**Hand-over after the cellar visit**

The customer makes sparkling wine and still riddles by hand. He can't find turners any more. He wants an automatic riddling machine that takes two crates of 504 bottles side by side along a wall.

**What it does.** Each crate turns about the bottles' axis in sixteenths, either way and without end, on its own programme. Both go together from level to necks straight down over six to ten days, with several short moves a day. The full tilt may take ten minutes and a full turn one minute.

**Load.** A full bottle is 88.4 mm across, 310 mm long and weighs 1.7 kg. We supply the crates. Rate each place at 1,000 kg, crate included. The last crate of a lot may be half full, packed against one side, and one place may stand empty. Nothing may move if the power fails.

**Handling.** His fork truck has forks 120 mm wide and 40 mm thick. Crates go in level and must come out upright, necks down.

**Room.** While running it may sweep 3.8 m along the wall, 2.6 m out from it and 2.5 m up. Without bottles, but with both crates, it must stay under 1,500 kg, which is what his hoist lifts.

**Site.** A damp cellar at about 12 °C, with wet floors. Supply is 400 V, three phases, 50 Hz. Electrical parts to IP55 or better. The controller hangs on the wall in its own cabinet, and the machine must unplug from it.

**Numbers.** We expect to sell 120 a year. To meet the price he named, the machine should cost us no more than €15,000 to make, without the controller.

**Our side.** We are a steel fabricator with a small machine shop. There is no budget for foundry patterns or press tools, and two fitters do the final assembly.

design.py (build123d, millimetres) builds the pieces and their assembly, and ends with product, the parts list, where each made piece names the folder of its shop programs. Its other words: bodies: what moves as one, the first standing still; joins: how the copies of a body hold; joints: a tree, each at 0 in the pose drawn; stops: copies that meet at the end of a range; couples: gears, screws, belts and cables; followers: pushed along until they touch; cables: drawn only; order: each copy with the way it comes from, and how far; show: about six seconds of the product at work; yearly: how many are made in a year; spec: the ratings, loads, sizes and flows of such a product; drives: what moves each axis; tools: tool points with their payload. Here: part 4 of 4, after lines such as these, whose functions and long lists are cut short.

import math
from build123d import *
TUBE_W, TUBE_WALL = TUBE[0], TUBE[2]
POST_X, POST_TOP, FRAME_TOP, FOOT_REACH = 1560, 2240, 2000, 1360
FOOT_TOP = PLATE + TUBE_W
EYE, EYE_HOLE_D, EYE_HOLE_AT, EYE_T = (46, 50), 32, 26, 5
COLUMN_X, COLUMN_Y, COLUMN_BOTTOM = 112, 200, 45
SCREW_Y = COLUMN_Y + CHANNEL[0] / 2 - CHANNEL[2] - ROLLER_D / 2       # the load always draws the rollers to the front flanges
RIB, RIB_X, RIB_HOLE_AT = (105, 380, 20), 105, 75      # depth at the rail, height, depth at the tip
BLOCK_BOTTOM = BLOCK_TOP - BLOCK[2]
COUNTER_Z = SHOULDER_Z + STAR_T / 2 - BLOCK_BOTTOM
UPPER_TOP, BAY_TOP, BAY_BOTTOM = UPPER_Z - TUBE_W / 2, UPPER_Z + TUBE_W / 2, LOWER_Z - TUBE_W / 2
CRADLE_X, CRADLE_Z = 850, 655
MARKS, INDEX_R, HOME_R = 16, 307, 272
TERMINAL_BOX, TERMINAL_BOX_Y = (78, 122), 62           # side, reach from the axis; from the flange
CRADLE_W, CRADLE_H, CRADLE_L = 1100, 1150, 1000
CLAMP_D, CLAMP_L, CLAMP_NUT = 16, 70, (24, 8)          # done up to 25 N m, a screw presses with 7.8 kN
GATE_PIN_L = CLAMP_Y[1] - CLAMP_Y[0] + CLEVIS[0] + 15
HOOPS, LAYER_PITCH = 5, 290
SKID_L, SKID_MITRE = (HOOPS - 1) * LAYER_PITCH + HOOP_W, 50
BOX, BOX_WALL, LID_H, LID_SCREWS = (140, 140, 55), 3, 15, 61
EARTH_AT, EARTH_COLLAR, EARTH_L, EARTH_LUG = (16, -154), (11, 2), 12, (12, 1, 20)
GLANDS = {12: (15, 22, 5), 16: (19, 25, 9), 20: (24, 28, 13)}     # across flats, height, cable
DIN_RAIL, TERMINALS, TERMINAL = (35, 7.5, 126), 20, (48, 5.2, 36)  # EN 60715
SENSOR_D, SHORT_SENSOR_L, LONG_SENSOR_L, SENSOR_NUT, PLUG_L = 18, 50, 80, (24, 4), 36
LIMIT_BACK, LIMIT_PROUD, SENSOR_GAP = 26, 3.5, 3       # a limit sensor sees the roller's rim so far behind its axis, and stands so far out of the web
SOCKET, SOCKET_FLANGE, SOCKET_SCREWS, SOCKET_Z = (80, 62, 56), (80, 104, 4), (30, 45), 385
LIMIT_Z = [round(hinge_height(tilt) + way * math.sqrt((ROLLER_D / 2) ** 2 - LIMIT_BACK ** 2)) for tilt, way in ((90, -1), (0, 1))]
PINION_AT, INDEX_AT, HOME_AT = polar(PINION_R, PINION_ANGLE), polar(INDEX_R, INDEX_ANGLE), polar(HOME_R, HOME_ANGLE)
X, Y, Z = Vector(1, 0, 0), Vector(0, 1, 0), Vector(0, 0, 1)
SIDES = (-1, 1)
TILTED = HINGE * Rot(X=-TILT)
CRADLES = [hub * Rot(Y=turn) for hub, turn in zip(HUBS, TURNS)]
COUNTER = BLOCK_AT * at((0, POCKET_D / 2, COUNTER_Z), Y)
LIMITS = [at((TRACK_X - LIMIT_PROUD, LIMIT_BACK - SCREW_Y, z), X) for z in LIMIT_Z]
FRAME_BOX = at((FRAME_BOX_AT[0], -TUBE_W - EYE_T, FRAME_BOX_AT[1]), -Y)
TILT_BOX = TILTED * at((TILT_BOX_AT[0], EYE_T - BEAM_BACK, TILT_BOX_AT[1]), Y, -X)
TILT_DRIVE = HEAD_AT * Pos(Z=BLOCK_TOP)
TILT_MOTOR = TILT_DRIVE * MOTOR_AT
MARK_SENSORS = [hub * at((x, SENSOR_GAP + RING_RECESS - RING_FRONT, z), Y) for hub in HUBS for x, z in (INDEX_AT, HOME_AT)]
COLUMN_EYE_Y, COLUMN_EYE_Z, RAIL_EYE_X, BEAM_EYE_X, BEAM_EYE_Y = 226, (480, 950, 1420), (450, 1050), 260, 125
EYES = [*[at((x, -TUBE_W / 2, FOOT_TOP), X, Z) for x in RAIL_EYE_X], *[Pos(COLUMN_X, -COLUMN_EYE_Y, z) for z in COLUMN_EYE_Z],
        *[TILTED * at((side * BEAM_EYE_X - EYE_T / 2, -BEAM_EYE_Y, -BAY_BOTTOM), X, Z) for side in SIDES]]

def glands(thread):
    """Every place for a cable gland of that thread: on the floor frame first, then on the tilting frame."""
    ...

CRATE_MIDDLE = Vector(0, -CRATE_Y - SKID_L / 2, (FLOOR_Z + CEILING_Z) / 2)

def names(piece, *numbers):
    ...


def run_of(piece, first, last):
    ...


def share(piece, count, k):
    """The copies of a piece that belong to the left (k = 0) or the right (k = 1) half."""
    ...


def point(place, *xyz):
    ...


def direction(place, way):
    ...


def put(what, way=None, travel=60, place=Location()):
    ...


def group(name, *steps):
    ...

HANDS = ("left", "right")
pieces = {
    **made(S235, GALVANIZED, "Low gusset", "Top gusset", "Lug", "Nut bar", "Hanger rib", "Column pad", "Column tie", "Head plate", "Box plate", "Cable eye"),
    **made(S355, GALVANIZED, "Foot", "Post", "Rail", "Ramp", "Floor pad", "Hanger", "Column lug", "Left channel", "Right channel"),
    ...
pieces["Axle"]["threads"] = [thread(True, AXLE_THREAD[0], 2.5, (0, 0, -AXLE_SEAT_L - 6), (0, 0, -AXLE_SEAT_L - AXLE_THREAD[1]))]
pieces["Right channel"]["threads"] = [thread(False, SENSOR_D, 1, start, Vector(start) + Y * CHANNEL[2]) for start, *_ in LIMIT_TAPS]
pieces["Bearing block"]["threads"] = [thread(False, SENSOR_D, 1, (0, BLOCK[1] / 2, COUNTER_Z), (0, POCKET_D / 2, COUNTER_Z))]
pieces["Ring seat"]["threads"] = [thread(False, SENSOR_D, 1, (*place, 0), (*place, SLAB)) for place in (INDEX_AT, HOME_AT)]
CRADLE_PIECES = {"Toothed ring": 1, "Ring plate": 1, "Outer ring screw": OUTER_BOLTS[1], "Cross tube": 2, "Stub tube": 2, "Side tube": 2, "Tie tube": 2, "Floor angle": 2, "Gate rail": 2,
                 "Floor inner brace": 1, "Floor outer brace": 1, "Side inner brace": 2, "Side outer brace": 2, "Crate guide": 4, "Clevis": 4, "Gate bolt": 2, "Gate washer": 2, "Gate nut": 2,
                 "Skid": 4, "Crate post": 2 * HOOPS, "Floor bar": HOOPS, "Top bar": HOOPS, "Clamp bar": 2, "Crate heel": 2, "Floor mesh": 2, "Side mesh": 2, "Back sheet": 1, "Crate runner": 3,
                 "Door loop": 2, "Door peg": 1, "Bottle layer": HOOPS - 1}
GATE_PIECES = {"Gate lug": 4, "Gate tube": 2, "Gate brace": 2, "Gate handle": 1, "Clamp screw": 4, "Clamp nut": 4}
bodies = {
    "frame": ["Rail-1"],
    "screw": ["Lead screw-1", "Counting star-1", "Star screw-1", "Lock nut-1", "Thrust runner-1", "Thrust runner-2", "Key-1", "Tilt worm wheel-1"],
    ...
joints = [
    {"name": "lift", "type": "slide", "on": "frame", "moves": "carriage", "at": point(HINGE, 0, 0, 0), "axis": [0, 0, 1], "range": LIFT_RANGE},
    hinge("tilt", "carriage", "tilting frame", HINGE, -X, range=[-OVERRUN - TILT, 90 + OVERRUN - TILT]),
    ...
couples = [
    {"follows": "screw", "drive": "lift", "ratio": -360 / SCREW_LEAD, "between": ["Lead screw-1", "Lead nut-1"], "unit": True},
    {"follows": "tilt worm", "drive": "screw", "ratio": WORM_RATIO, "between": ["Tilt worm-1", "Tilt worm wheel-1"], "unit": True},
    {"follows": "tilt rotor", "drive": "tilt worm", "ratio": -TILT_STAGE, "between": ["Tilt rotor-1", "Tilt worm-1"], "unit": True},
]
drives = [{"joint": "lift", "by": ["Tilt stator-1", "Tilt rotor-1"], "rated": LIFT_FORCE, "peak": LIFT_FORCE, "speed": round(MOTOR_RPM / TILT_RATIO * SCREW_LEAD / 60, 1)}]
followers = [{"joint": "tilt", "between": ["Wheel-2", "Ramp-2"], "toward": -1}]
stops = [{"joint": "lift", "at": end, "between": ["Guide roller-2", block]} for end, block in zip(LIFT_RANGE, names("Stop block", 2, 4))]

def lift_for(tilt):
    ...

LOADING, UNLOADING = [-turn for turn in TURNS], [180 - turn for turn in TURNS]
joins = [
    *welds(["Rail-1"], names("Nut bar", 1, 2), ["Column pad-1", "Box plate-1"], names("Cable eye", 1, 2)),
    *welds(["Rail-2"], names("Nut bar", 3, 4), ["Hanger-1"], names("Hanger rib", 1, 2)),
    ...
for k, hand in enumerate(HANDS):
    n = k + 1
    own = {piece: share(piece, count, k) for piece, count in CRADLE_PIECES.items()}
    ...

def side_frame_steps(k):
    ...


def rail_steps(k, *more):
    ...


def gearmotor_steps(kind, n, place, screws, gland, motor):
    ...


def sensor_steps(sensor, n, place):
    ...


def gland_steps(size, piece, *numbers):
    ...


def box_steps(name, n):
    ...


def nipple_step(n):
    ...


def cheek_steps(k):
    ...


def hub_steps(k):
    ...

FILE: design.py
def cradle_steps(k):
    own, place, hand = {piece: share(piece, count, k) for piece, count in (CRADLE_PIECES | GATE_PIECES).items()}, CRADLES[k], HANDS[k]

    def both(piece, way, travel=60):
        """A pair of copies that come from opposite sides."""
        return [put(own[piece][0], way, travel, place), put(own[piece][1], -way, travel, place)]

    mesh = own["Floor mesh"] + own["Side mesh"]
    return [
        group(f"{hand} cradle", put(own["Ring plate"]), put(own["Cross tube"], -Y, 60, place), put(own["Stub tube"], -Y, 100, place), *both("Side tube", -X), *both("Tie tube", -Z),
              put(own["Floor angle"], -Z, 90, place), *both("Gate rail", -X), put(own["Floor inner brace"], -Z, 60, place), put(own["Floor outer brace"], -Z, 60, place),
              *both("Side inner brace", -X), *both("Side outer brace", -X), put(own["Clevis"], Z, 30, place), put(own["Crate guide"], Z, 90, place)),
        put(f"@{hand} cradle", -Y, 300, place), put(own["Outer ring screw"], -Y, 120, place),
        group(f"{hand} crate", put(own["Skid"][0]), put(own["Crate post"][:HOOPS], Z, 60, place), put(own["Floor bar"] + own["Top bar"], X, 60, place),
              put(own["Crate post"][HOOPS:], X, 60, place), put(own["Skid"][1], -Z, 60, place), put(own["Clamp bar"], Z, 60, place), put(own["Skid"][2:], Z, 60, place),
              put(own["Crate heel"], -Y, 60, place),
              *[{**put(panel), "path": [direction(place, inward * 20), direction(place, -Y * (SKID_L + 60))]} for panel, inward in zip(mesh, (Z, -Z, X, -X))],
              put(own["Back sheet"], Y, 60, place), put(own["Crate runner"], Y, 60, place), put(own["Door loop"] + own["Door peg"], X, 40, place),
              *[put(layer, -Y, SKID_L + 60, place) for layer in own["Bottle layer"]]),
        group(f"{hand} gate", put(own["Gate tube"][0]), put(own["Gate brace"][0], -Z, 30, place), put(own["Gate tube"][1], Z, 30, place), put(own["Gate brace"][1], Z, 30, place),
              put(own["Gate lug"], -Z, 30, place), put(own["Gate handle"], Z, 30, place)),
        put(f"@{hand} gate", Z, 60, place), put(own["Gate washer"], Z, 60, place), put(own["Gate bolt"], -Y, 100, place), put(own["Gate nut"], Y, 40, place),
        put(f"Gate pin-{k + 1}", -Y, GATE_PIN_L + 20, place),
        put(f"@{hand} crate", -Y, CRADLE_L, place),
        *[step for screw, nut in zip(own["Clamp screw"], own["Clamp nut"]) for step in (group(screw.lower(), put(screw), put(nut, -Z, CLAMP_L, place)), put(f"@{screw.lower()}", Z, CLAMP_L, place))]]


order = [
    rail_steps(0, put(["Column pad-1", "Box plate-1"], -Y), put("Earth stud-1", -Y), put(names("Cable eye", 1, 2), Z)), put("@low rail"),
    side_frame_steps(0), put("@left side frame", -Y, 100), side_frame_steps(1), put("@right side frame", -Y, 100),
    put(run_of("Rail washer", 1, 4), -Y), put(run_of("Rail bolt", 1, 4), -Y),
    rail_steps(1, put("Hanger-1", -Y), put(names("Hanger rib", 1, 2), Y, 130)), put("@top rail", Y, 150),
    put(run_of("Rail washer", 5, 8), -Y), put(run_of("Rail bolt", 5, 8), -Y),
    group("carriage", put("Trunnion block-1"), put(["Lead screw-1", "Lead nut-1", "Safety nut-1", "Safety nut-2"], -Z, 850), put("Nut keeper-1", -Z, 1150),
          put(run_of("Nut screw", 1, 4), -Z), nipple_step(2), *cheek_steps(0), *cheek_steps(1)),
    group("bearing block", put("Bearing block-1"), put("Screw bush-1", Z), put("Block seal-1", -Z), nipple_step(1)),
    group("column", put("Left channel-1"), put(run_of("Column lug", 1, 3) + names("Column tie", 1, 2), Y), put("Right channel-1", -Y), put("Head plate-1", Z),
          put(run_of("Cable eye", 3, 5), X), put(names("Block dowel", 1, 2), Z), put("@carriage", -Z, 1950),
          *[step for k, side in enumerate(SIDES) for step in ({**put(names("Stop block", k + 1, k + 3)), "path": [[-side * 42, 0, 0], [0, -100, 0]]}, put(share("Stop bolt", 4, k), side * X))],
          put("Counting star-1", Z, 250), put("Star screw-1", X, 40), put(["Thrust runner-1", "Thrust seat-1"], Z, 250), put("@bearing block", Z, 250),
          put(run_of("Block screw", 1, 4), Z, 100), put(["Thrust runner-2", "Thrust seat-2"], Z, 200), put("Lock nut-1", Z, 200), put("Key-1", X, 30),
          *gearmotor_steps("Tilt", 1, TILT_DRIVE, run_of("Flange screw", 1, 4), "Middle gland-4", TILT_MOTOR), *sensor_steps("Column sensor-3", 3, COUNTER)),
    put("@column", -Y, 200), put(run_of("Column washer", 1, 6), -Y, 130), put(run_of("Column bolt", 1, 6), -Y, 130),
    *[step for m, place in enumerate(LIMITS) for step in sensor_steps(f"Column sensor-{m + 1}", m + 1, place)],
    *box_steps("Frame box", 1), put("Supply socket-1", Y), put(run_of("Socket screw", 1, 4), Y, 80),

    *gland_steps(12, "Small gland", 1, 2, 3, 4), *gland_steps(16, "Middle gland", 1, 2, 3), *gland_steps(20, "Large gland", 1, 2, 3),
    group("tilting frame", put("Lower beam-1"), put(run_of("Upright", 1, 4), Z, 60, TILTED), put("Upper beam-1", Z, 60, TILTED), put(names("Ring seat", 1, 2), -Y, 60, TILTED),
          put("Beam pad-1", Z, 60, TILTED), put("Strap-1", -Y, 60, TILTED), put("Wheel plate-1", -X), put("Wheel plate-2", X), put("Beam box plate-1", Y, 60, TILTED),
          put("Earth stud-2", Y, 60, TILTED), put(names("Beam eye", 1, 2), Z, 60, TILTED), *hub_steps(0), *hub_steps(1), *box_steps("Tilt box", 2),
          *gland_steps(12, "Small gland", 5, 6, 7, 8, 9), *gland_steps(16, "Middle gland", 5, 6), *gland_steps(20, "Large gland", 4)),
    put("@tilting frame", -Y, 400, TILTED), put(run_of("Foot washer", 1, 4), Z, 50, TILTED),
    {**put(run_of("Foot bolt", 1, 4)), "path": [direction(TILTED, Z * 45), direction(TILTED, -Y * 200)]},
    *[put(f"Grommet-{n + 1}", Z, 20, eye) for n, eye in enumerate(EYES)], put("Rib grommet-1", X, 25),
    *cradle_steps(1), *cradle_steps(0),
]


# ---------------------------------------------------------------- cables

def along(body, place, *spots):
    """Points of a cable, each with its direction, given in that place's coordinates."""
    return [[body, point(place, *spot), direction(place, Vector(way).normalized())] for spot, way in spots]


def fixed(*spots):
    return along("frame", Location(), *spots)


def carried(*spots):
    return along("tilting frame", TILTED, *spots)


def leaving(body, gland, size, inside):
    """From a terminal, so far inside the wall, out through a gland."""
    return along(body, gland, ((0, 0, -inside), Z), ((0, 0, GLANDS[size][1] + 2), Z))


def entering(body, gland, size, inside):
    return along(body, gland, ((0, 0, GLANDS[size][1] + 2), -Z), ((0, 0, -inside), -Z))


def plugged(body, sensor, length):
    return along(body, sensor, ((0, 0, length + PLUG_L + 6), -Z), ((0, 0, length + PLUG_L), -Z))


def cable(d, *parts, finish="black rubber"):
    return {"d": d, "finish": finish, "through": [spot for part in parts for spot in part]}


def earth_wire(body, box, gland):
    """From an earth terminal to the stud on the box's plate."""
    barrel = (EARTH_AT[0], EARTH_AT[1] + EARTH_LUG[2], EARTH_COLLAR[1] + 2 * EARTH_LUG[1])
    return cable(4, leaving(body, gland, 12, TO_STRIP_END), along(body, box, (barrel, -Y)), finish="#8fb52a plastic")


def supply_cable(d, size, socket_gland, box_gland, lane, bulge):
    y, eye_z, rail_z = lane - TUBE_W / 2, FOOT_TOP + EYE_HOLE_AT, FOOT_TOP + d / 2 + 0.5
    out, into = socket_gland.position, box_gland.position
    return cable(d, leaving("frame", socket_gland, size, SOCKET_INSIDE),
                 fixed(((bulge, out.Y, SOCKET_Z - 52), -Z), ((POST_X, y, eye_z), -X), *[((x, y, eye_z), -X) for x in RAIL_EYE_X[::-1]], ((200, y, rail_z), -X),
                       ((into.X - 70, y, rail_z), -X), ((into.X - 135, (y + into.Y) / 2, (rail_z + into.Z) / 2), (0, into.Y - y, into.Z - rail_z)), ((into.X - 70, into.Y, into.Z), X)),
                 entering("frame", box_gland, size, TO_STRIP))


def up_the_column(gland, size, bulge, dx, dy):
    """From the frame box behind the column, round its right side and up through the eyes."""
    z, x, y = gland.position.Z, COLUMN_X + EYE_HOLE_AT + dx, dy - COLUMN_EYE_Y
    return leaving("frame", gland, size, TO_STRIP) + fixed(((-COLUMN_X, -105, z), X), ((COLUMN_X, -105, z), X), ((bulge, -165, z + 45), (0, -1, 1)), *[((x, y, eye), Z) for eye in COLUMN_EYE_Z])


def along_the_beam(gland, size, dy, dz):
    """From the tilt box through the eyes on the lower beam to the right half."""
    eye_z = EYE_HOLE_AT - BAY_BOTTOM + dz
    return leaving("tilting frame", gland, size, TO_STRIP) + carried(*[((side * BEAM_EYE_X, dy - BEAM_EYE_Y, eye_z), X) for side in SIDES], ((540, dy - 58, eye_z), X))


def up_to_sensor(m, low):
    """Up behind the ring's seat, to a cradle sensor."""
    x, z = (INDEX_AT, HOME_AT)[m % 2]
    x, z = x + SIDES[m // 2] * CRADLE_X, z - CRADLE_Z
    return carried(((x, -75, low), Z), ((x, -90, z - 40), Z)) + plugged("tilting frame", MARK_SENSORS[m], LONG_SENSOR_L)


TO_STRIP, TO_STRIP_END, TO_BOARD, SOCKET_INSIDE = (BOX[0] - TERMINAL[0]) / 2, (BOX[1] - TERMINALS * TERMINAL[1]) / 2, TERMINAL_BOX[0] / 2 - 14, 18
SMALL, MIDDLE, LARGE = glands(12), glands(16), glands(20)

# The controller stands in a wall cabinet of its own and plugs into the supply socket. It holds the isolator, a breaker of 1.1 A and a pair of
# reversing contactors for each motor, the fused 24 V supply, the inputs, a horn that sounds before each move, and the stop button, whose
# safety relay drops all six contactors. The cradles are open, so the site fences them, with its gate switch on that relay
# Rails: 400 V three-phase 50 Hz, 1.1 A a motor (4.5 A at the start), on cores of 1 mm2 and pins of 16 A; 24 V DC, 0.1 A, for the sensors; earth
# through both terminal rails to a stud on each frame, and to each motor.
# Each motor's thermal protector opens its star point; a brake's rectifier hangs on its motor's terminals, so the brake falls in when the contactor drops.
# Tilt motor: contactors 1, power cable, frame box, cable 4G1. Left and right motor: contactors 2 and 3, power cable, frame box, loop, tilt box, cables 4G1.
# Lower limit, upper limit (each drops the tilt contactor of its direction), screw counter: inputs 1 to 3, control cable, frame box, M12 leads.
# Index and home sensor of each cradle: inputs 4 to 7, control cable, frame box, loop, tilt box, M12 leads.
cables = [
    supply_cable(12, 20, LARGE[2], LARGE[0], -5, 1677),                       # power, 12G1
    supply_cable(9, 16, MIDDLE[2], MIDDLE[1], 7, 1671),                       # control, 12 x 0.5
    cable(9, up_the_column(MIDDLE[0], 16, 180, 6, -4), fixed(((150, -290, 1640), (0, -0.5, 1))), entering("frame", MIDDLE[3], 16, TO_BOARD)),
    cable(5, up_the_column(SMALL[0], 12, 170, -3, 8), fixed(((185, -130, 1590), (0, 0.7, 1)),
                                                        *[((x, RIB_HOLE_AT - TUBE_W, BLOCK_BOTTOM + COUNTER_Z), -X) for x in (RIB_X + 35, 30)]),
          plugged("frame", COUNTER, SHORT_SENSOR_L)),
    cable(5, up_the_column(SMALL[1], 12, 162, -7, -3), fixed(((232, LIMIT_BACK - SCREW_Y, LIMIT_Z[1] - 40), Z)), plugged("frame", LIMITS[1], SHORT_SENSOR_L)),
    cable(5, leaving("frame", SMALL[2], 12, TO_STRIP), fixed(((-COLUMN_X, -105, 146), X), ((195, -105, 146), X), ((235, -140, 143), -Y)), plugged("frame", LIMITS[0], SHORT_SENSOR_L)),
    cable(13, leaving("frame", LARGE[1], 20, TO_STRIP_END),                   # the loop, 18G1 for drag chains, 1.45 m between its glands
          fixed(((-430, -165, 8), -X), ((-860, -150, 8), -X), ((-975, -270, 8), -Y)), carried(((-760, 30, -1090), (1, -0.6, 0.5))), entering("tilting frame", LARGE[3], 20, TO_STRIP_END)),
    earth_wire("frame", FRAME_BOX, SMALL[3]), earth_wire("tilting frame", TILT_BOX, SMALL[8]),
    cable(9, leaving("tilting frame", MIDDLE[4], 16, TO_STRIP), carried(((-430, -20, -700), Z)), entering("tilting frame", MIDDLE[6], 16, TO_BOARD)),
    cable(9, along_the_beam(MIDDLE[5], 16, 0, -8), carried(((1150, -58, -907), X), ((1310, -25, -720), Z)), entering("tilting frame", MIDDLE[7], 16, TO_BOARD)),
    cable(5, along_the_beam(SMALL[4], 12, -5, 7), up_to_sensor(2, -760)),
    cable(5, along_the_beam(SMALL[5], 12, 5, 3), up_to_sensor(3, -700)),
    cable(5, leaving("tilting frame", SMALL[6], 12, TO_STRIP), up_to_sensor(1, -740)),
    cable(5, leaving("tilting frame", SMALL[7], 12, TO_STRIP), up_to_sensor(0, -700)),
]


STEP = 360 / MARKS

product = {
    "name": "Twin-cage riddling machine",
    "yearly": 120,
    "pieces": pieces,
    "bodies": bodies,
    "joins": joins,
    "joints": joints,
    "couples": couples,
    "stops": stops,
    "followers": followers,
    "drives": drives,
    "tools": [{"on": f"Ring plate-{k + 1}", "at": point(CRADLES[k], *CRATE_MIDDLE), "payload_kg": 1000} for k in (0, 1)],
    "cables": cables,
    "order": order,
    "show": [
        {"move": {"lift": lift_for(10), "left turn": LOADING[0], "right turn": LOADING[1]}, "seconds": 1.2},
        {"move": {"left turn": LOADING[0] + 2 * STEP, "right turn": LOADING[1] - 2 * STEP}, "seconds": 0.8},
        {"move": {"lift": lift_for(45)}, "seconds": 1},
        {"move": {"left turn": LOADING[0] - 2 * STEP, "right turn": LOADING[1] + 2 * STEP}, "seconds": 1},
        {"move": {"lift": lift_for(90), "left turn": UNLOADING[0], "right turn": UNLOADING[1]}, "seconds": 2},
        {"move": {"right gate pin": GATE_PIN_L}, "seconds": 0.5},
        {"move": {"right gate": 110}, "seconds": 1},
    ],
    "spec": {"grams": 860000 + 2 * 110000, "size": [3400, None, None], "volts": 400, "watts": 1110, "ip": 55},
}
